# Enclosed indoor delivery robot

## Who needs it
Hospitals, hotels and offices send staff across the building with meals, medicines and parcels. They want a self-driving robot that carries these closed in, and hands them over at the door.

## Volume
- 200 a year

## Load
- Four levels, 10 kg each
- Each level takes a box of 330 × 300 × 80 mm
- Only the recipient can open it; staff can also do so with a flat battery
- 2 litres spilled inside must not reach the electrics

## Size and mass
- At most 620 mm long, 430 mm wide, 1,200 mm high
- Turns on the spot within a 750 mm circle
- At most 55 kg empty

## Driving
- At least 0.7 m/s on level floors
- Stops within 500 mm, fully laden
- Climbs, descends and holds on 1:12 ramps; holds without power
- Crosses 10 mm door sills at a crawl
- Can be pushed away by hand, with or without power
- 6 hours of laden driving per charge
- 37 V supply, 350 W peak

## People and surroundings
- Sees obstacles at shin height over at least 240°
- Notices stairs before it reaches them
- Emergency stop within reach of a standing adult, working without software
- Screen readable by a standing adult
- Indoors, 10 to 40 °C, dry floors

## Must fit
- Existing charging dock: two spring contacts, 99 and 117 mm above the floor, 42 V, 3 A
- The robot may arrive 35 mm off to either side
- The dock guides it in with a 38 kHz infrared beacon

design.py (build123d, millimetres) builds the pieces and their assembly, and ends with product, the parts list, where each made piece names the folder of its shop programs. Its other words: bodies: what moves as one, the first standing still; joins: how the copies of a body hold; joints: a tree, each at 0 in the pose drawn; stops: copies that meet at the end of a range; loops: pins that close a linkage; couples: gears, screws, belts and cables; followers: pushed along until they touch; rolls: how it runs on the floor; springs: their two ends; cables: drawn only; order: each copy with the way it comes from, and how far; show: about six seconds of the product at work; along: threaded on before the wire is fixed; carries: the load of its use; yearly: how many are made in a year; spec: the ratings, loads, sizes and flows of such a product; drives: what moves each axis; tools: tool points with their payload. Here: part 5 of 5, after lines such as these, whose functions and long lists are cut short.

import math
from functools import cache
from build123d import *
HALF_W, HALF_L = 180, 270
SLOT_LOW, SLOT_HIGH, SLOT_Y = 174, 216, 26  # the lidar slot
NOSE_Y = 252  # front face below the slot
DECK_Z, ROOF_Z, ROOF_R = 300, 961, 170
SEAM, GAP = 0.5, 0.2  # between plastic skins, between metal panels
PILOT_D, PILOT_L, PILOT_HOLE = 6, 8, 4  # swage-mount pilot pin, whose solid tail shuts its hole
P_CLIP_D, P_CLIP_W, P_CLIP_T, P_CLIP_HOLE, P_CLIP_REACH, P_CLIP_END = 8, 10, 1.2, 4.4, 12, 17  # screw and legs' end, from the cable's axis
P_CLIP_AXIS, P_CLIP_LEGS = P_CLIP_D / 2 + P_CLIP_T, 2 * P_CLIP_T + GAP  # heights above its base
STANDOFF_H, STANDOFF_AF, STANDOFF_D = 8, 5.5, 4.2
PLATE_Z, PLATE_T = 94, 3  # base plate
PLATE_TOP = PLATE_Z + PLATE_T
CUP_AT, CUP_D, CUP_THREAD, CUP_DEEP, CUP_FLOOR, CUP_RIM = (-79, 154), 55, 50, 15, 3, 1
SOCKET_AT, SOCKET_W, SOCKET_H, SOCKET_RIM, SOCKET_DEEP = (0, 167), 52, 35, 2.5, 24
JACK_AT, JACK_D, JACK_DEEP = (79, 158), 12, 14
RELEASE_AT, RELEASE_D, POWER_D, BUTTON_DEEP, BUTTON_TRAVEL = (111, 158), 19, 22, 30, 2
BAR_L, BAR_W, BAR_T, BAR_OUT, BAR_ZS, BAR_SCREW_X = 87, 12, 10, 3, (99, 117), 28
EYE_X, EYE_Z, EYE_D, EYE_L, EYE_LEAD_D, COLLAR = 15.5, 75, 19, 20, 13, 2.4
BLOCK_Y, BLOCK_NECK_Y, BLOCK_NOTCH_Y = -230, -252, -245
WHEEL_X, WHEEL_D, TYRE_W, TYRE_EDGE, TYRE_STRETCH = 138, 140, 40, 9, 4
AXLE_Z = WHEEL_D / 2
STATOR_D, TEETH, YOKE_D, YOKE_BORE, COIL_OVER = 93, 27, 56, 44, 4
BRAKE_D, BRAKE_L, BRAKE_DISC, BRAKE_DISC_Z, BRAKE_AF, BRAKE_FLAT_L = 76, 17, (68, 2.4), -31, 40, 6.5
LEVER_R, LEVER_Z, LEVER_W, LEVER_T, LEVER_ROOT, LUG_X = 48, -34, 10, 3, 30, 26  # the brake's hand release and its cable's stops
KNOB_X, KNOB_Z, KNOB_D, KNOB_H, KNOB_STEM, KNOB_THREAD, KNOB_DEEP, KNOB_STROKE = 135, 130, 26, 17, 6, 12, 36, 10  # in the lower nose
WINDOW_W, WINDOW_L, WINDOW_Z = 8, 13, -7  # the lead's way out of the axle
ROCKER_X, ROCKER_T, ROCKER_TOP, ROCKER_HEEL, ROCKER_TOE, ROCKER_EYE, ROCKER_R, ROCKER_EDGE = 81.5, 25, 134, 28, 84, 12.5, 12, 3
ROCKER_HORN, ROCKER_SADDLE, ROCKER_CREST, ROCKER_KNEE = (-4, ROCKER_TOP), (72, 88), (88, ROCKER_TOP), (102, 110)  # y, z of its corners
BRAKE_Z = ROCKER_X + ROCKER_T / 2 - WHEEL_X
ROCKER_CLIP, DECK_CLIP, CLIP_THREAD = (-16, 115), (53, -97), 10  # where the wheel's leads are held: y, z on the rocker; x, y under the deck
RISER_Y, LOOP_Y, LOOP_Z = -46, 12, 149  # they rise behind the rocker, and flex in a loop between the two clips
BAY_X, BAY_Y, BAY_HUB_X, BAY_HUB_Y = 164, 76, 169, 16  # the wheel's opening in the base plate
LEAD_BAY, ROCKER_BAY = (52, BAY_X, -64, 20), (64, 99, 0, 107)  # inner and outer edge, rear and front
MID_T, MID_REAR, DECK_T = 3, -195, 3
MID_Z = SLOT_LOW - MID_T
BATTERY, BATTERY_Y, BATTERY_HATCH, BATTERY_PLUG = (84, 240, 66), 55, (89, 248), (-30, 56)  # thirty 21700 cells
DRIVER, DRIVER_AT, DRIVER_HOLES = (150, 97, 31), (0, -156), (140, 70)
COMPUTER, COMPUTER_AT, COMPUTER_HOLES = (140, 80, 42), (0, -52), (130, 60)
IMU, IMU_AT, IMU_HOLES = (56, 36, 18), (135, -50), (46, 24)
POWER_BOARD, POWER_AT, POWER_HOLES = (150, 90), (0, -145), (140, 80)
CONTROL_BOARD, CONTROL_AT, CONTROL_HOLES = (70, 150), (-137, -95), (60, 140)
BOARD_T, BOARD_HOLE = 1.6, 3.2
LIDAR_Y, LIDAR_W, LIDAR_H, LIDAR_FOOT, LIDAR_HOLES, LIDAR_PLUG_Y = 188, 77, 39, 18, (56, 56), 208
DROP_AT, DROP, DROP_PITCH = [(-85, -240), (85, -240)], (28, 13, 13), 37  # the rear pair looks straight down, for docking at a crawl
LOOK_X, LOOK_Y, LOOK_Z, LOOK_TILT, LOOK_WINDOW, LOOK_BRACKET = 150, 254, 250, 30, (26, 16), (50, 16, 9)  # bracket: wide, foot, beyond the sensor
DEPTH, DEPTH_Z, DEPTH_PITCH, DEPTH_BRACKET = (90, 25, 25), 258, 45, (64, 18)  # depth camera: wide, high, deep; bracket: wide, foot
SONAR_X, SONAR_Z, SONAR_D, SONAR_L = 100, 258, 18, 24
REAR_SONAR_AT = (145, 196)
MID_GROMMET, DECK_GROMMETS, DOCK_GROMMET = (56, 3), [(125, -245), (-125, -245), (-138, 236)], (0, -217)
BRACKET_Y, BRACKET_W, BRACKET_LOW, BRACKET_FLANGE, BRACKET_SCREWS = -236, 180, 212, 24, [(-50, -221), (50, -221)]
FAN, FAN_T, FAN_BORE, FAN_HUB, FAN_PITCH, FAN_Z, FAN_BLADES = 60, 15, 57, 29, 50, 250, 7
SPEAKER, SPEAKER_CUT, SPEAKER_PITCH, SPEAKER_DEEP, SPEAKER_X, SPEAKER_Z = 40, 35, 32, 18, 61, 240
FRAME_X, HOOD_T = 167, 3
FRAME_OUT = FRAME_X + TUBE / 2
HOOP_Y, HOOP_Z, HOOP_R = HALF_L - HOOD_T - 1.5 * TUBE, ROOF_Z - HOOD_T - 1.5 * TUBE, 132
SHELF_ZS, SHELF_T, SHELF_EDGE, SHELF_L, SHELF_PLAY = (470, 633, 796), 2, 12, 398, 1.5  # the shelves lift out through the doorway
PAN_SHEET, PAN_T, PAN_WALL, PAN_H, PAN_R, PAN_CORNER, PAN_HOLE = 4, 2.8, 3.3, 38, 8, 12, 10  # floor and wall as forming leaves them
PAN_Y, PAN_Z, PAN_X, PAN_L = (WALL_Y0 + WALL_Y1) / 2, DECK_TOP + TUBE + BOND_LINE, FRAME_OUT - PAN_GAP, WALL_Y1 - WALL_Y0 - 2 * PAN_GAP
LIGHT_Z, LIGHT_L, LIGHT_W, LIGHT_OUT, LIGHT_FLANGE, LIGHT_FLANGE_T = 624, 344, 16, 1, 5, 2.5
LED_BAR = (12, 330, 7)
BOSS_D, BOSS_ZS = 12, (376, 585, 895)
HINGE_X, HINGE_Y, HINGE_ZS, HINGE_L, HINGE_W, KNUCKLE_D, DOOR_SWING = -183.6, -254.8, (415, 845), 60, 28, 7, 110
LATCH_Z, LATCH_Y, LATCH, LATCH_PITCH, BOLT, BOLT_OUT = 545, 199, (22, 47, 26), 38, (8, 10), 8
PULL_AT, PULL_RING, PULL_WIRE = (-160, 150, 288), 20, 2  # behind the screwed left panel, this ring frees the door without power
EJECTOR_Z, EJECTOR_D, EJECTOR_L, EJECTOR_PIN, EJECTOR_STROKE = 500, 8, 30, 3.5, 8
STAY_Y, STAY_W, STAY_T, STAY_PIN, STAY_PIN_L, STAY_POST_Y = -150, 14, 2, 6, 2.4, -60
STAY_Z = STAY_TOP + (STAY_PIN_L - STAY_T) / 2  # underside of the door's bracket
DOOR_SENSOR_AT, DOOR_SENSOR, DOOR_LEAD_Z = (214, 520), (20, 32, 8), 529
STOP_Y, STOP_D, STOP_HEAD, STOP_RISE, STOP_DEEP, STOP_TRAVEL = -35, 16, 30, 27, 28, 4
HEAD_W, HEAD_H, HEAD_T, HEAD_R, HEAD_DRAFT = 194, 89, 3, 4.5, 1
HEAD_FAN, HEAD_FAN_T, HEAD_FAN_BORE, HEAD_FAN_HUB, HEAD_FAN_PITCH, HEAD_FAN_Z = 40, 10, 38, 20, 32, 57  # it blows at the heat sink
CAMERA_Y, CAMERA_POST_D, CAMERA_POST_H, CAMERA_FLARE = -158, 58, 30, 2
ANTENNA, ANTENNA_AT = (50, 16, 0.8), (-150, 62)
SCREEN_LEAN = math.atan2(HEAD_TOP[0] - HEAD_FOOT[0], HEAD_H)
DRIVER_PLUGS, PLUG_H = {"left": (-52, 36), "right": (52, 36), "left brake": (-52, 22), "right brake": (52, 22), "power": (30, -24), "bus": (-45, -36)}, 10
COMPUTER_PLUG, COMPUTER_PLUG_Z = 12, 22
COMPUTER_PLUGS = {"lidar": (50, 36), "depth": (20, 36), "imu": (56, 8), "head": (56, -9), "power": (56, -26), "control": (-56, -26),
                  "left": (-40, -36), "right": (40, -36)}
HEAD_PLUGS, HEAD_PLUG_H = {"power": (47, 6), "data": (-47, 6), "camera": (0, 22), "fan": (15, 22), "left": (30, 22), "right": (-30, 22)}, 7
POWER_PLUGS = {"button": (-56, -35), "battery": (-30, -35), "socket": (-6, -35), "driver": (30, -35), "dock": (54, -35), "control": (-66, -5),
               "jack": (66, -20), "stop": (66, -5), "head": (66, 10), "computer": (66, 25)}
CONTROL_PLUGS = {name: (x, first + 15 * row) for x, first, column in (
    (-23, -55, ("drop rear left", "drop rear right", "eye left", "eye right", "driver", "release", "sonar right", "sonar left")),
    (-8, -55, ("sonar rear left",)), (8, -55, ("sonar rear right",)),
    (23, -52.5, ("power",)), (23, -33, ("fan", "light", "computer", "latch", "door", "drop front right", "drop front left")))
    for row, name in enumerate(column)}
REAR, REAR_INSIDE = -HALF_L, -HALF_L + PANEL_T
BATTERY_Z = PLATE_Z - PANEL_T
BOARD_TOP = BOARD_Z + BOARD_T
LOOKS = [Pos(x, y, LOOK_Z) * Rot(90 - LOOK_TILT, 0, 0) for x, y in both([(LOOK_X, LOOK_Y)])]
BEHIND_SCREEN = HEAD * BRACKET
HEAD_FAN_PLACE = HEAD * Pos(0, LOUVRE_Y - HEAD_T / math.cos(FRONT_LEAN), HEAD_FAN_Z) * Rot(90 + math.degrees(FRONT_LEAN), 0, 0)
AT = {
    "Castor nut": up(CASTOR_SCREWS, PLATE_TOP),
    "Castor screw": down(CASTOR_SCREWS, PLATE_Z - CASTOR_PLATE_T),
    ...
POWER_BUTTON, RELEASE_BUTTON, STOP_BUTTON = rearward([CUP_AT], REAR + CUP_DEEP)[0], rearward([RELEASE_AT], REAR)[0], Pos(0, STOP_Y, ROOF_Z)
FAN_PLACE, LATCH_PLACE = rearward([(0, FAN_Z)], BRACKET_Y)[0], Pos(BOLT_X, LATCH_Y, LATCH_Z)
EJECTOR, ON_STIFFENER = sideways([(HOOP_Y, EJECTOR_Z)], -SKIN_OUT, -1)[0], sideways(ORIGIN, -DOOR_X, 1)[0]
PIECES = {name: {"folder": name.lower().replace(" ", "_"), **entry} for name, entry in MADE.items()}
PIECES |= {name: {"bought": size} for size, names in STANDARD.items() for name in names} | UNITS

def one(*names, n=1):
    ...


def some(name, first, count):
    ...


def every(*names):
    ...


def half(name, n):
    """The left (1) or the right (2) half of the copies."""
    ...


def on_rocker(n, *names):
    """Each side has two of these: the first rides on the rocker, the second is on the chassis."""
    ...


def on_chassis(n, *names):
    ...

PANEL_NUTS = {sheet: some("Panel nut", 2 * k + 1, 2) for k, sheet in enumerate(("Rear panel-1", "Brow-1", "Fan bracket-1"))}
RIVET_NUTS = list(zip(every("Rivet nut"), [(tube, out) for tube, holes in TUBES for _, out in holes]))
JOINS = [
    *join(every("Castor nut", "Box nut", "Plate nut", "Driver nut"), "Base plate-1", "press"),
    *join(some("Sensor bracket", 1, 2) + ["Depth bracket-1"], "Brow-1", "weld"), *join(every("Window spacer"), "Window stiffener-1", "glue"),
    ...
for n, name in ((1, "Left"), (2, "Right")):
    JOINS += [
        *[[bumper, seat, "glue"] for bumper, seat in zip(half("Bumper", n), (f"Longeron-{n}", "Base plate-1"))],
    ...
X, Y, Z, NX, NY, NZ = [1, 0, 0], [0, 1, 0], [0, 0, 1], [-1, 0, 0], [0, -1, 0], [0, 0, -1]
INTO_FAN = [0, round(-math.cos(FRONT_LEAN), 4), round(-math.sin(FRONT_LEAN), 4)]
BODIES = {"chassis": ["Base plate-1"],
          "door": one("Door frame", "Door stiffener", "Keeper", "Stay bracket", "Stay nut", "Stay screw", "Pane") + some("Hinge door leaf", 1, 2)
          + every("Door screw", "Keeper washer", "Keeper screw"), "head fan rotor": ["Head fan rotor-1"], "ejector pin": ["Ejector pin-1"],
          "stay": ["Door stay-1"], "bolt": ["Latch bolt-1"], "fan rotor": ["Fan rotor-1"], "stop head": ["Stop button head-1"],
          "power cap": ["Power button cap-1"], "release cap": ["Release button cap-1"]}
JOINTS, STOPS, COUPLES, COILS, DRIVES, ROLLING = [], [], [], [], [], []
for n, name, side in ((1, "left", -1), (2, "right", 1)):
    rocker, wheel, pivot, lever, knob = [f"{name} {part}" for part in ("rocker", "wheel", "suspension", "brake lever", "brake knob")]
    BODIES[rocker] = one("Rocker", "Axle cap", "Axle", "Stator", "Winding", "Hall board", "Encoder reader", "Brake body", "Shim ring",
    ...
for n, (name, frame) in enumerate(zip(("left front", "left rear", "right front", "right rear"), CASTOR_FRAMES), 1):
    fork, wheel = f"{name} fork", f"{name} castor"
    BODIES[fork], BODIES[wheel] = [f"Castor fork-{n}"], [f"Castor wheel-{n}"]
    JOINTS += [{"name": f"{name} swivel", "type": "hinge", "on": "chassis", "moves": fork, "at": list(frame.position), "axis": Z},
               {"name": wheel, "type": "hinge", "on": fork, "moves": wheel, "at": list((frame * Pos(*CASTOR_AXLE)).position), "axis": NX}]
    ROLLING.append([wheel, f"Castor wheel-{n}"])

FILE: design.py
JOINTS += [
    {"name": "latch", "type": "slide", "on": "chassis", "moves": "bolt", "at": list(LATCH_PLACE.position), "axis": Y, "range": [0, BOLT_OUT]},
    {"name": "door", "type": "hinge", "on": "chassis", "moves": "door", "at": [HINGE_X, HINGE_Y, HINGE_ZS[0]], "axis": Z, "range": [0, DOOR_SWING],
     "after": {"latch": BOLT_OUT}, "holds_by": ["Friction washer-2", "Door stay-1"]},  # 40 N of friction: 3 N m on the open door
    {"name": "ejector", "type": "slide", "on": "chassis", "moves": "ejector pin", "at": list(EJECTOR.position), "axis": NX, "range": [0, EJECTOR_STROKE]},
    {"name": "stay", "type": "hinge", "on": "door", "moves": "stay", "at": [-FRAME_X, STAY_Y, STAY_Z], "axis": Z},
    {"name": "fan", "type": "hinge", "on": "chassis", "moves": "fan rotor", "at": list(FAN_PLACE.position), "axis": NY},
    {"name": "head fan", "type": "hinge", "on": "chassis", "moves": "head fan rotor", "at": list(HEAD_FAN_PLACE.position), "axis": INTO_FAN},
    {"name": "stop", "type": "slide", "on": "chassis", "moves": "stop head", "at": list(STOP_BUTTON.position), "axis": NZ, "range": [0, STOP_TRAVEL],
     "holds_by": ["Stop button head-1", "Stop button-1"]},
    {"name": "power", "type": "slide", "on": "chassis", "moves": "power cap", "at": list(POWER_BUTTON.position), "axis": Y, "range": [0, BUTTON_TRAVEL],
     "holds_by": ["Power button cap-1", "Power button-1"]},
    {"name": "release", "type": "slide", "on": "chassis", "moves": "release cap", "at": list(RELEASE_BUTTON.position), "axis": Y, "range": [0, BUTTON_TRAVEL]},
]
STOPS.append({"joint": "door", "at": DOOR_SWING, "between": ["Door stay-1", "Friction screw-1"]})
DRIVES.append({"joint": "latch", "by": ["Latch body-1", "Latch bolt-1"], "rated": 30, "peak": 45, "speed": 25, "brake": False})

# ================================================================ cables
BEND_RATIO = 3.2
SIGNAL, DATA, SUPPLY, HEAVY = 2.5, 4, 3.5, 5  # diameters


def rounded(d, corners, body="chassis"):
    """Points and directions along straight runs with bends between them."""
    points = [Vector(p) for p in corners]
    ways = [(b - a).normalized() for a, b in zip(points, points[1:])]
    through = [(points[0], ways[0])]
    for p, a, b in zip(points[1:], ways, ways[1:]):
        back = BEND_RATIO * d * math.tan(math.radians(a.get_angle(b)) / 2)
        through += [(p - a * back, a), (p + b * back, b)]
    return [[body, [round(v, 2) for v in p], [round(v, 4) for v in way]] for p, way in through + [(points[-1], ways[-1])]]


def lead(d, colour, *corners):
    return {"d": d, "finish": f"{colour} rubber", "through": rounded(d, corners)}


def plug(at, plugs, name, low, high):
    """Out of an upright plug, up to a height."""
    return [(at[0] + plugs[name][0], at[1] + plugs[name][1], z) for z in (low, high)]


def power(name, high):
    return plug(POWER_AT, POWER_PLUGS, name, BOARD_TOP, high)


def control(name, high):
    return plug(CONTROL_AT, CONTROL_PLUGS, name, BOARD_TOP, high)


def driver(name, high):
    return plug(DRIVER_AT, DRIVER_PLUGS, name, PLATE_TOP + DRIVER[2] + PLUG_H, high)


def computer(name, way, out):
    at = Vector(*COMPUTER_AT, SLOT_LOW + COMPUTER_PLUG_Z) + Vector(COMPUTER_PLUGS[name])
    return [at + Vector(way) * (COMPUTER_PLUG / 2 + far) for far in (0, out)]


def head(name, out):
    return [(BEHIND_SCREEN * Pos(*HEAD_PLUGS[name], STANDOFF_H + BOARD_T + HEAD_PLUG_H + far)).position for far in (0, out)]


def drop_sensor(n, high):
    return [(*DROP_AT[n], z) for z in (high, PLATE_TOP + DROP[2])]


def over_the_edge(name, row, low):
    """From the control board's outer row round the middle deck's rear edge, each arch outside the last."""
    foot, top = control(name, 204 + 5 * row)
    return [foot, top, (top[0], -202 - 5 * row, top[2]), (top[0], -202 - 5 * row, low)]


def flex_loop(name, side, out, low, socket):
    """Up behind the rocker and through its clip, round a loop, and through the deck's clip to the driver; so far out from the clips' middle."""
    near, far, high = side * (ROCKER_X - ROCKER_T / 2 - P_CLIP_AXIS + out), side * (DECK_CLIP[0] + out), MID_Z - P_CLIP_AXIS
    loop = [*low, (near, RISER_Y, ROCKER_CLIP[1]), (near, LOOP_Y, ROCKER_CLIP[1]), (near, LOOP_Y, LOOP_Z), (near, ROCKER_HORN[0] - 2, LOOP_Z)]
    run = [(far, DECK_CLIP[1] + P_CLIP_W / 2, high), *[(far, y, z) for _, y, z in driver(socket, high)[::-1]]]
    return rounded(HEAVY, loop, f"{name} rocker") + rounded(HEAVY, run)


def motor_lead(name, side):
    """From the stator through the hollow axle, then rearward under the base plate."""
    window, riser = side * (WHEEL_X + WINDOW_Z + 3), side * (ROCKER_X - ROCKER_T / 2 - P_CLIP_AXIS - SIGNAL / 2)
    low = [(window, 0, AXLE_Z + YOKE_BORE / 2), (window, 0, AXLE_Z), (side * LEAD_BAY[0], 0, AXLE_Z), (riser, RISER_Y, AXLE_Z)]
    return {"d": HEAVY, "finish": "black rubber", "through": flex_loop(name, side, -SIGNAL / 2, low, name)}


def brake_lead(name, side):
    """It joins the motor's lead behind the rocker."""
    x, riser = side * (WHEEL_X + BRAKE_Z + 6), side * (ROCKER_X - ROCKER_T / 2 - P_CLIP_AXIS + HEAVY / 2)
    low = [(x, -BRAKE_D / 2, AXLE_Z), (x, RISER_Y, AXLE_Z), (riser, RISER_Y, AXLE_Z), (riser, RISER_Y, PLATE_Z)]
    return {"d": SIGNAL, "finish": "red rubber",
            "through": rounded(SIGNAL, low, f"{name} rocker")[:-1] + flex_loop(name, side, HEAVY / 2, low[-1:], f"{name} brake")}


def release_cable(name, side):
    """The sheath from the knob's sleeve to the stop on the brake, and the wire on to the lever."""
    x, z = side * (WHEEL_X + LEVER_Z), AXLE_Z + LEVER_R
    sheath = [["chassis", [side * KNOB_X, NOSE_Y - KNOB_DEEP, KNOB_Z], NY], *[[f"{name} rocker", [x, y, z], NY] for y in (BAY_Y, LUG_X + LEVER_T)]]
    wire = [[f"{name} brake knob", [side * KNOB_X, NOSE_Y - 3 * KNOB_STROKE, KNOB_Z], NY], *sheath, [f"{name} brake lever", [x, LEVER_W / 2, z], NY]]
    return {"d": HEAVY, "finish": "black rubber", "through": sheath}, {"d": 1.5, "finish": "steel", "through": wire}


def look_lead(name, side, high, far):
    """To a front drop sensor's back, over the sonars."""
    foot, top = control(name, high)
    back = [(LOOKS[side > 0] * Pos(0, 0, DROP[2] + out)).position for out in ((high - LOOK_Z) / math.sin(math.radians(LOOK_TILT)) - DROP[2], 0)]
    return lead(SIGNAL, "grey", foot, top, (top[0], far, high), (side * LOOK_X, far + 40, high), *back)


def dock_wire(colour, z, offset):
    foot, top = power("dock", 204)
    x, y = foot[0] + offset, BLOCK_NECK_Y + 2
    return lead(SIGNAL, colour, (BAR_SCREW_X + 14, y, z), (x, y, z), (x, -240, top[2]), (x, *top[1:]), (x, *foot[1:]))


def eye_lead(name, row, side, low):
    x, y = side * 3.5, DOCK_GROMMET[1]
    return lead(SIGNAL, "grey", *over_the_edge(name, row, low), (x, y, low), (x, y, EYE_Z), (side * EYE_X, y - 12, EYE_Z), (side * EYE_X, REAR + EYE_L, EYE_Z))


def sonar_lead(name, side, high):
    foot, top = control(name, high)
    return lead(SIGNAL, "grey", foot, top, (top[0], 80, high), (side * SONAR_X, 200, SONAR_Z), (side * SONAR_X, HALF_L - SONAR_L - 1, SONAR_Z))


def speaker_lead(name, side):
    foot, out = computer(name, NY, 8.5)
    return lead(SIGNAL, "red", foot, out, (out.X, out.Y, SPEAKER_Z), (side * SPEAKER_X, -195, SPEAKER_Z), (side * SPEAKER_X, BRACKET_Y + SPEAKER_DEEP, SPEAKER_Z))


def antenna_lead(name, side):
    place = AT["Antenna"][side > 0]
    return lead(1.2, "grey", *head(name, 10), *[(place * Pos(side * 18, 0, ANTENNA[2] + out)).position for out in (12, 0)])


LOFT_Z, HEAD_RUN_Z = HOOP_Z, ROOF_Z + 16  # over the ceiling; over the roof
STOP_TAG = (STOP_D / 5, STOP_Y, ROOF_Z - STOP_DEEP - 3)
CABLES = [
    motor_lead("left", -1), motor_lead("right", 1), brake_lead("left", -1), brake_lead("right", 1),
    *release_cable("left", -1), *release_cable("right", 1),
    lead(HEAVY, "red", *[(BATTERY_PLUG[0], y, BATTERY_Z + BATTERY_PLUG[1]) for y in (BATTERY_Y - BATTERY[1] / 2 + 8, -217)], (BATTERY_PLUG[0], -217, 222),
         *power("battery", 222)[::-1]),
    lead(HEAVY, "red", *driver("power", 155), (30, -217, 155), (30, -217, 222), *power("driver", 222)[::-1]),
    dock_wire("red", BAR_ZS[1], -2), dock_wire("black", BAR_ZS[0], 2),
    lead(DATA, "red", (0, REAR + SOCKET_DEEP + 2, SOCKET_AT[1] + 6.5), (0, REAR + SOCKET_DEEP + 2, 206), *power("socket", 206)[::-1]),
    lead(SUPPLY, "red", (CUP_AT[0] + POWER_D / 5, -221, CUP_AT[1] + 1.4), (CUP_AT[0] + POWER_D / 5, -221, 206), *power("button", 206)[::-1]),
    lead(SUPPLY, "red", (JACK_AT[0] - JACK_D / 5, -252, JACK_AT[1] + 1.4), (JACK_AT[0] - JACK_D / 5, -252, 206), *power("jack", 206)[::-1]),
    lead(SUPPLY, "red", *power("computer", 206), (92, -108, 206), *computer("power", X, 30)[::-1]),
    lead(DATA, "black", *control("power", 206), *power("control", 206)[::-1]),
    lead(SIGNAL, "blue", *control("computer", 204), *computer("control", NX, 26)[::-1]),
    lead(SIGNAL, "blue", *computer("imu", X, 28), (110, -47, 206), (*IMU_AT, 206), (*IMU_AT, SLOT_LOW + IMU[2])),
    lead(SUPPLY, "blue", *computer("lidar", Y, 13), (53, 3, 180), (53, 3, 156), (48, 30, 156), (48, LIDAR_PLUG_Y, 156), (0, LIDAR_PLUG_Y, 156),
         (0, LIDAR_PLUG_Y, SLOT_LOW + 4)),
    lead(DATA, "blue", *computer("depth", Y, 15), (20, 5, 230), (62, 200, 230), (62, 255, 230), (62, 255, DEPTH_Z), (DEPTH[0] / 2, 255, DEPTH_Z)),
    speaker_lead("left", -1), speaker_lead("right", 1),
    lead(SIGNAL, "grey", *over_the_edge("drop rear left", 0, 121), *drop_sensor(0, 121)),
    lead(SIGNAL, "grey", *over_the_edge("drop rear right", 1, 127), (60, -207, 127), *drop_sensor(1, 127)),
    eye_lead("eye left", 2, -1, 133), eye_lead("eye right", 3, 1, 139),
    lead(SIGNAL, "blue", *over_the_edge("driver", 4, 148), *driver("bus", 148)[::-1]),
    lead(SIGNAL, "grey", *over_the_edge("release", 5, 174), (92, -227, 174), *[(RELEASE_AT[0] - RELEASE_D / 5, -236, z) for z in (174, RELEASE_AT[1] + 1.4)]),
    look_lead("drop front left", -1, 274, 100), look_lead("drop front right", 1, 278, 60),
    sonar_lead("sonar left", -1, 250), sonar_lead("sonar right", 1, 266),
    lead(SIGNAL, "grey", *control("sonar rear left", REAR_SONAR_AT[1]), (-REAR_SONAR_AT[0], REAR + SONAR_L + 1, REAR_SONAR_AT[1])),
    lead(SIGNAL, "grey", *control("sonar rear right", REAR_SONAR_AT[1]), (CONTROL_AT[0] + 8, -231.5, REAR_SONAR_AT[1]),
         (REAR_SONAR_AT[0], -231.5, REAR_SONAR_AT[1]), (REAR_SONAR_AT[0], REAR + SONAR_L + 1, REAR_SONAR_AT[1])),
    lead(SIGNAL, "red", *control("fan", 216), (-104, -243, 204), (-22, -243, 204), (-22, -243, FAN_Z - FAN / 2)),
    lead(SIGNAL, "red", *control("light", 226), (*DECK_GROMMETS[1], 226), (*DECK_GROMMETS[1], 380), (0, -237, 430), (0, -237, LIGHT_Z - LED_BAR[1] / 2)),
    lead(SIGNAL, "red", *control("latch", 286), (-114, 240, 286), (-137, 240, 286), (-137, 240, LATCH_Z - LATCH[2] / 2)),
    lead(SIGNAL, "grey", *control("door", 282), (-114, 150, 282), (-137, 200, 282), (-137, 233, 282), (-137, 233, DOOR_LEAD_Z),
         *[(x, DOOR_SENSOR_AT[0], DOOR_LEAD_Z) for x in (-137, DOOR_SENSOR[2] - FRAME_OUT)]),
    lead(PULL_WIRE, "black", (-142, 236, LATCH_Z - LATCH[2] / 2), (-142, 236, PULL_AT[2]), (PULL_AT[0], 210, PULL_AT[2]),
         (PULL_AT[0], PULL_AT[1] + PULL_RING / 2, PULL_AT[2])),
    lead(SUPPLY, "yellow", *power("stop", 214), (129, -150, 214), (129, -242.5, 214), (129, -242.5, STOP_TAG[2]), (129, *STOP_TAG[1:]), STOP_TAG),
    lead(SUPPLY, "red", *power("head", 220), (121, -135, 220), (121, -242.5, 220), (121, -242.5, LOFT_Z - 2), (121, -135, LOFT_Z - 2), (-5, -135, LOFT_Z - 2),
         (-5, -135, HEAD_RUN_Z), *head("power", 32)[::-1]),
    lead(DATA, "blue", *computer("head", X, 38), (100, -61, 230), (152, -61, 230), (152, -249, 230), (125, -249, 230), (125, -249, LOFT_Z + 4),
         (125, -126, LOFT_Z + 4), (5, -126, LOFT_Z + 4), (5, -126, HEAD_RUN_Z), *head("data", 32)[::-1]),
    lead(SIGNAL, "blue", *head("camera", 14), (0, CAMERA_Y, ROOF_Z + 42), (0, CAMERA_Y, ROOF_Z + HEAD_H - HEAD_T - 6)),
    lead(1, "orange", BEHIND_SCREEN.position, (BEHIND_SCREEN * Pos(0, 0, STANDOFF_H)).position),
    lead(1.5, "red", *head("fan", 16), *[(HEAD_FAN_PLACE * Pos(-HEAD_FAN / 2 + 3, 0, HEAD_FAN_T + out)).position for out in (14, 0)]),
    antenna_lead("left", -1), antenna_lead("right", 1),
]

# ================================================================ order of assembly
def put(copies, way=None, travel=40, **more):
    return {"put": copies, **({"from": list(way), "travel": travel} if way else {}), **more}


def group(name, steps, way, travel, **more):
    """Builds something aside, then puts it in."""
    return [{"group": name, "steps": steps}, put([f"@{name}"], way, travel, **more)]


def wheel_module(n, name, out, inward):
    """Each bearing is pressed into its seat by its outer ring; hub and cover then slide onto the axle, in a guide that keeps the magnets off the teeth."""
    hub = [put(one("Hub", n=n)), put(one("Hub bearing inner ring", "Hub bearing outer ring", n=n), inward, 60), put(one("Magnet ring", n=n), inward),
           put(one("Tyre", n=n), inward, 50)]
    cover = [put(one("Hub cover", n=n)), put(one("Cover bearing inner ring", "Cover bearing outer ring", n=n), out), put(one("Encoder ring", n=n), out)]
    motor = [put(one("Axle", n=n)), put(one("Window grommet", n=n), Z), put(one("Lead bush", n=n), inward),
             put(one("Stator", "Winding", "Hall board", "Encoder reader", n=n), out, 50), put(one("Shim ring", n=n), out),
             *group(f"{name} cover", cover, inward, 70), *group(f"{name} rotor", hub, out, 55), put(half("Cover screw", n), inward),
             put(one("Shaft seal", n=n), inward, 50), put(one("Brake body", "Brake disc", "Brake lever", n=n), inward, 50)]
    rocker = [put(one("Rocker", n=n)), *[put([bush], way, 15) for bush, way in zip(half("Pivot bush", n), (NX, X))],
              put(one("Pivot block", n=n), Z, 60), put(one("Pivot pin", n=n), inward, 60), put(one("Pivot screw", n=n), NZ),
              *[put([copy], Z, 60) for copy in on_rocker(n, "Spring seat", "Seat screw")],
              *group(f"{name} motor", motor, NZ, 160), put(one("Axle cap", n=n), NZ), put(half("Cap screw", n), NZ),
              *[put([copy], inward) for copy in on_rocker(n, "Lead clip", "Clip washer", "Clip screw")]]
    return [*group(f"{name} wheel module", rocker, Z, 120), put(half("Pivot foot screw", n), NZ, 15),
            put([f"{name.title()} wheel box-1"], NZ, 100), put(half("Box screw", n), NZ)]


def through_the_door(copies, *moves):
    return {"put": copies, "path": [*map(list, moves), [-2 * HALF_W - 20, 0, 0]]}


def longeron(n):
    """A clamp presses it down on the spring until its screws are in."""
    under = [put([copy], NZ) for copy in on_rocker(n, "Bumper") + on_chassis(n, "Spring seat", "Seat screw")]
    return group(f"longeron {n}", [put([f"Longeron-{n}"]), *under, put(half("Pillar stud", n), Z)], Z, 40)


def side_panel(name, out):
    """It comes in low and rises onto the deck's pins."""
    return {"put": [f"{name} panel-1"], "path": [[0, 0, DECK_T - PILOT_L - SEAM], [50 * out, 0, 0]]}


def with_nuts(sheet):
    return [put([sheet]), put(PANEL_NUTS[sheet], NZ, 10)]


INTO_HEAD = [0, round(math.cos(SCREEN_LEAN), 4), round(-math.sin(SCREEN_LEAN), 4)]
BEHIND_LOOK = [0, round(-math.cos(math.radians(LOOK_TILT)), 4), round(math.sin(math.radians(LOOK_TILT)), 4)]
UP_INTO_HEAD = [[0, 20 * INTO_HEAD[1], 20 * INTO_HEAD[2]], [0, 0, -100]]
ORDER = [
    put(["Base plate-1"]), put(every("Castor nut", "Box nut", "Plate nut") + ["Grommet-1"], Z, 10),
    put(["Edging-1"], NX, 10), put(["Edging-2"], X, 10), put(every("Bumper")[1::2], Z, 10),
    put(every("Driver nut"), NZ, 10), *wheel_module(1, "left", NX, X), *wheel_module(2, "right", X, NX),
    *[put(one("Castor plate", "Castor fork", "Castor wheel", n=n), NZ) for n in range(1, 5)], put(every("Castor screw"), NZ, 100),
    *group("dock", [put(["Dock block-1"]), put(every("Block insert"), Z), put(every("Charging bar", "Dock eye"), NY), put(every("Bar sleeve"), Y),
                    put(every("Ring tag"), Y), put(every("Bar screw"), Y)], NZ, 60),
    put(every("Block screw", "Drop sensor", "Short pillar"), Z, 80), put(every("Drop sensor screw"), Z), put(every("Pillar screw"), NZ, 15),
    put(every("Spring"), Z, 70), *longeron(1), *longeron(2), put(every("Longeron screw"), Z),
    put(["Motor driver-1"], Z, 80), put(every("Driver screw"), Z, 80),
    *group("middle deck", [put(["Middle deck-1"]), put(["Grommet-2", "Lidar-1"] + every("Board standoff", "Clip nut"), Z),
                           put(every("Lidar screw", "Standoff screw", "Brow nut"), NZ),
                           *[put(every(name)[1::2], NZ) for name in ("Lead clip", "Clip washer", "Clip screw")],
                           *[put(one("Knob sleeve", "Brake knob", n=n), Y, 50) for n in (1, 2)], put(every("Knob nut"), NY, 50)], Z, 90),
    put(every("Middle deck screw", "Tall pillar"), Z), put(one("Power board", "Control board", "Navigation computer", "Inertial unit"), Z, 130),
    put(every("Board screw", "Unit screw"), Z),
    *group("brow", with_nuts("Brow-1") + [
        *[step for n in (1, 2) for step in group(f"sensor bracket {n}", [
            put([f"Sensor bracket-{n}"]), put(half("Sensor nut", n), [-v for v in BEHIND_LOOK], 10)], NY, 60)], put(["Depth bracket-1"], NY),
        put(some("Front drop sensor", 1, 2), BEHIND_LOOK), put(every("Sensor screw"), BEHIND_LOOK), put(half("Sonar", 1) + ["Depth camera-1"], Y),
        put(half("Sonar nut", 1) + every("Depth camera screw"), NY)], Z, 130),
    put(every("Brow screw"), Z),
    *group("upper deck", [put(["Upper deck-1"]), put(every("Panel pin", "Frame nut") + ["Cable clip-6"], NZ, 30), put(some("Grommet", 3, 3), Z, 10),
                          *group("fan", with_nuts("Fan bracket-1") + [
                              put(every("Bracket nut"), Y, 10), put(one("Fan frame", "Fan rotor"), NY), put(every("Loudspeaker"), NY),
                              put(every("Fan screw", "Loudspeaker screw"), NY)], NZ, 20),
                          put(some("Panel top screw", 5, 2), Z)], Z, 100),
    put(some("Panel top screw", 3, 2), Z),
    *group("rear panel", with_nuts("Rear panel-1") + [
        put(every("Vent nut"), Y, 10), put(one("Vent plate", "Button cup", "Charge socket", "Service jack"), NY),
        put(one("Release button", "Release button cap") + half("Sonar", 2), NY), put(one("Power button", "Power button cap"), NY, 60), put(every("Vent screw"), NY),
        put(one("Cup nut", "Jack nut", "Release button nut", "Power button nut") + half("Sonar nut", 2), Y, 60)], NY, 60),
    put(some("Panel top screw", 1, 2), Z), put(some("Panel foot screw", 5, 2), NZ, 15),
    *group("frame", [put(["Sill-1"]), put(["Rail-1"], NX), put(some("Sill", 2, 2), Z), put(["Rail-2"], X), put(one("Left hoop", "Right hoop"), Y),
                     put(one("Left post", "Right post"), NY), put(some("Bow", 1, 3), Z), put(some("Bow", 4, 3), Y), put(["Stop plate-1"], Z),
                     put(["Stay post-1"], NZ),
                     *[put([nut for nut, (_, out) in RIVET_NUTS if list(out) == way], way, 12) for way in (X, NX, Y, NY, NZ)]], Z, 20),
    put(every("Frame washer"), Z), put(every("Frame screw"), Z), put(["Hood-1"], [0, 0.7071, 0.7071], 60),
    put(one("Stop button", "Stop button head"), Z), put(["Stop button nut-1"], NZ),
    *group("head", [put(["Head housing-1"]), put(every("Head insert", "Screen insert"), NZ, 100),
                    *[{"put": [copy], "path": [[way * 25, 0, 0], [0, 0, -80]]} for copy, way in zip(every("Antenna"), (1, -1))],
                    *group("camera post", [put(["Camera post-1"]), put(["Camera window-1"], Z)], Z, 20), put(["Camera-1"], NZ, 125),
                    put(every("Camera screw"), NZ, 100), {"put": ["Touch screen-1"], "path": UP_INTO_HEAD},
                    {"group": "bracket", "steps": [put(["Screen bracket-1"]), put(every("Head standoff"), [-v for v in INTO_HEAD], 20),
                                                   put(["Head computer-1"], INTO_HEAD), put(every("Head board screw"), INTO_HEAD)]},
                    {"put": ["@bracket"], "path": UP_INTO_HEAD}, put(every("Screen screw"), NZ, 100),
                    {"put": one("Head fan frame", "Head fan rotor"), "path": [[5 * v for v in INTO_FAN], [0, 0, -90]]}], Z, 20),
    put(every("Head screw"), NZ), put(["Liner-1"], X, 370), put(half("Ceiling screw", 1) + ["Ceiling plug-1"], NZ), put(some("Cable clip", 1, 4), NY),
    through_the_door(["Cable clip-5"], (20, 0, 0), (0, -100, 0)), through_the_door(one("Latch body", "Latch bolt"), (20, 0, 0), (0, -100, 0)),
    through_the_door(every("Latch screw"), (40, 0, 0), (0, -100, 0)), put(["Pull ring-1"], NX),
    put(one("Ejector", "Ejector pin"), NX), through_the_door(["Ejector nut-1"], (20, 0, 0), (0, -100, 0)),
    put(["Front liner-1"], X, 370), put(half("Ceiling screw", 2), NZ), put(every("Ledge"), NX, 370),
    put(half("Ledge screw", 1) + half("Liner screw", 1), Y, 60), put(half("Ledge screw", 2) + half("Liner screw", 2), NY, 60),
    {"group": "pan", "steps": [put(["Floor pan-1"]), put(every("Pan plug"), Z)]}, through_the_door(["@pan"], (0, 0, 4)),
    *group("left skin", [put(["Left skin-1"]), put(["Gasket-1"], NX), put(["Door sensor-1"], X)], NX, 40),
    *group("right skin", [put(["Right skin-1"]), put(["Gasket-2"], X)], X, 40), put(half("Skin screw", 1), NX), put(half("Skin screw", 2), X),
    put(["Pan seal-1"], in_place="poured"),
    *group("window", [put(["Window stiffener-1"]), put(every("Window nut"), X), put(every("Window spacer"), NX), put(["Window frame-1"], X),
                      put(["Pane-2"], X)], X, 30),
    through_the_door(every("Window front screw"), (-40, 0, 0), (0, -100, 0)), put(every("Window rear screw"), NX),
    *[through_the_door([grating], (0, 0, 45), (0, way * 30, 0)) for grating, way in zip(every("Grating"), (1, -1))],
    *[through_the_door([shelf], (0, 0, SHELF_EDGE + 2)) for shelf in every("Shelf")],
    *group("door", [put(["Door stiffener-1"]), put(one("Stay bracket", "Keeper"), X), put(every("Keeper washer"), X), put(every("Keeper screw"), X),
                    put(["Stay nut-1"], Z, 10), put(["Door frame-1"], NX),
                    *[put(one("Hinge post leaf", "Hinge door leaf", n=n), X) for n in (1, 2)], put(every("Door screw"), X)],
           NX, 70, aside={"Latch bolt-1": [0, BOLT_OUT, 0]}),
    put(every("Hinge screw"), X),
    *group("back skin", [put(["Back skin-1"]), put(every("Skin boss") + ["Diffuser-1"], Y), put(every("Boss insert") + ["LED bar-1"], Y),
                         put(every("Boss washer"), Y)], NY, 50),  # a jig places the bosses, to the pattern of the frame's drill jig
    *[through_the_door(every("Back screw")[row::len(BOSS_ZS)], (0, 35, 0), (0, 0, rise), (0, 100, 0)) for row, rise in enumerate((50, 5, -60))],
    *[through_the_door(copies, (0, 0, -70)) for copies in (["Friction washer-1"], ["Door stay-1"], ["Friction washer-2"], ["Spring washer-1"],
                                                           one("Stay screw", "Friction screw"))],
    put(["Pane-1"], NX),  # the pane is bonded on the bench, and the back screws and the stay go in with the door open
    *group("battery", [put(["Battery tray-1"]), put(["Battery-1"], Z, 80),
                       *group("strap", [put(["Battery strap-1"]), put(["Battery pad-1"], NZ, 75)], Z, 80)], NZ, 80),
    put(every("Tray screw"), NZ, 15), side_panel("Left", -1), side_panel("Right", 1), put(some("Panel foot screw", 1, 4), NZ, 15),
]

LEVELS = {"Floor pan-1": PAN_Z + PAN_H, **dict(zip(every("Shelf"), SHELF_ZS))}

product = {
    "name": "Enclosed indoor delivery robot",
    "yearly": 200,
    "pieces": PIECES,
    "bodies": BODIES,
    "joins": JOINS,
    "joints": JOINTS,
    "stops": STOPS,
    "couples": COUPLES,
    "springs": COILS,
    "loops": [{"between": ["stay", "chassis"], "type": "slot", "at": [-FRAME_X, STAY_POST_Y, STAY_Z], "axis": Z, "along": Y}],
    "followers": [{"joint": "ejector", "between": ["Ejector pin-1", "Door stiffener-1"], "toward": 1}],  # it pushes the freed door ajar
    "drives": DRIVES,
    "rolls": {"along": Y, "wheels": ROLLING},
    "tools": [{"on": level, "at": [0, 0, z], "payload_kg": 10} for level, z in LEVELS.items()],
    "carries": [{"on": copies, "newtons": 100} for copies in (every("Grating"), *[[shelf] for shelf in every("Shelf")])],
    # Rails
    #   37 V (42 V full): battery -> red lead, plugged at both ends -> power board, through its 15 A fuse and current shunt.
    #   37 V motor rail, 10 A at most: motor relay, rated 20 A at 200 V DC -> red lead -> driver. The stop button's first contact lies in that relay's
    #     coil circuit. The controller reads the rail, so a welded contact shows, and closes the relay again only after the release button.
    #   24 V, 0.6 A, made by the driver from the motor rail: it lifts the brakes, which close by their springs whenever that rail is off.
    #     Once they are lifted it falls to 12 V, and the pair takes 3.5 W.
    #   42 V charging, 3 A: dock bars (red and black wire) through the charge relay, or charge socket (red lead); one diode keeps the battery off both.
    #   12 V, 3 A, converter A behind the power button (red lead): navigation computer with its USB units and loudspeakers 2.2 A, service jack 0.5 A.
    #   12 V, 3 A, converter B behind the same button: head computer, relays, control board (black lead) with latch, light and fan, 2.3 A in all.
    #   5 V, 0.3 A, regulator on the control board: its microcontroller and the sensors.
    #   5 V from the computers: lidar, inertial unit, both cameras, screen, head fan.
    #   No plug fits a socket of another voltage. Power board: battery XT60 male, driver XT60 female, dock XT30, charge socket Mini-Fit,
    #     power button Micro-Fit, 12 V outputs VH. Control board: 12 V on XH, 5 V and signals on PH.
    #   Each lead holds all the cores of its plug; the plugs and the spare length for unplugging are not drawn
    # Drivers and inputs
    #   Hub motors, 10 A peak in each winding and 265 W in all from the rail, with Hall sensors and encoders: driver channels 1 and 2, black leads through the axles.
    #   Brakes, 4 N m each (a 1:12 ramp asks 2.6 at full load): the driver's brake outputs (red); the release button lifts them for pushing.
    #     Without power, a knob in the lower nose frees each through a Bowden cable (black) and stays out by a quarter turn. The lever's contact,
    #     wired in the brake's lead, then keeps the driver off.
    #   Driver: RS485 from the control board (blue). Control board: serial line from the navigation computer (blue).
    #   Latch, LED bar, fan: a MOSFET each on the control board (red). Loudspeakers: the navigation computer's amplifier (red).
    #   Four drop sensors: analogue inputs of the control board (grey). Four sonars, two dock eyes, door sensor, release button: its other inputs (grey).
    #   Stop button: yellow lead to the power board; its second contact is wired on (black, then blue) to the driver's stop input,
    #     which shuts off bridges and brake outputs without software; the controller only listens to it.
    #   Lidar, depth camera, inertial unit, head computer: navigation computer (blue).
    #   Camera (blue), screen (orange), head fan (red), antennas (grey): head computer.
    # Speeds and stops, at 90 kg, with a friction of 0.5 or more and 0.1 s until the brakes bite
    #   0.8 m/s on floors within 1.5 degrees of level: the brakes stop it in 330 on the level and in 430 down that slope.
    #   0.4 m/s where the map or the inertial unit shows more: they stop it in 320 down a 1:12 ramp.
    #   The driver brakes with 4 N m at most, as the brakes do: 114 N. The rear castors stay down to 127 N empty and to 270 N fully laden.
    #   It speeds up at 0.5 m/s2, and backs only at a crawl.
    "cables": CABLES,
    "order": ORDER,
    "show": [{"light": True, "seconds": 0.4}, {"move": {"roll": -450}, "seconds": 1.6}, {"move": {"latch": BOLT_OUT}, "seconds": 0.4},
             {"move": {"door": 100, "fan": 720, "head fan": 720}, "seconds": 1.3}, {"move": {"door": 0}, "seconds": 1.1}, {"move": {"latch": 0}, "seconds": 0.3},
             {"move": {"roll": 0}, "seconds": 1.4}],
    "spec": {"size": [540, 386, 1080], "grams": 47000, "volts": 37, "watts": 350, "run_hours": 6},
}
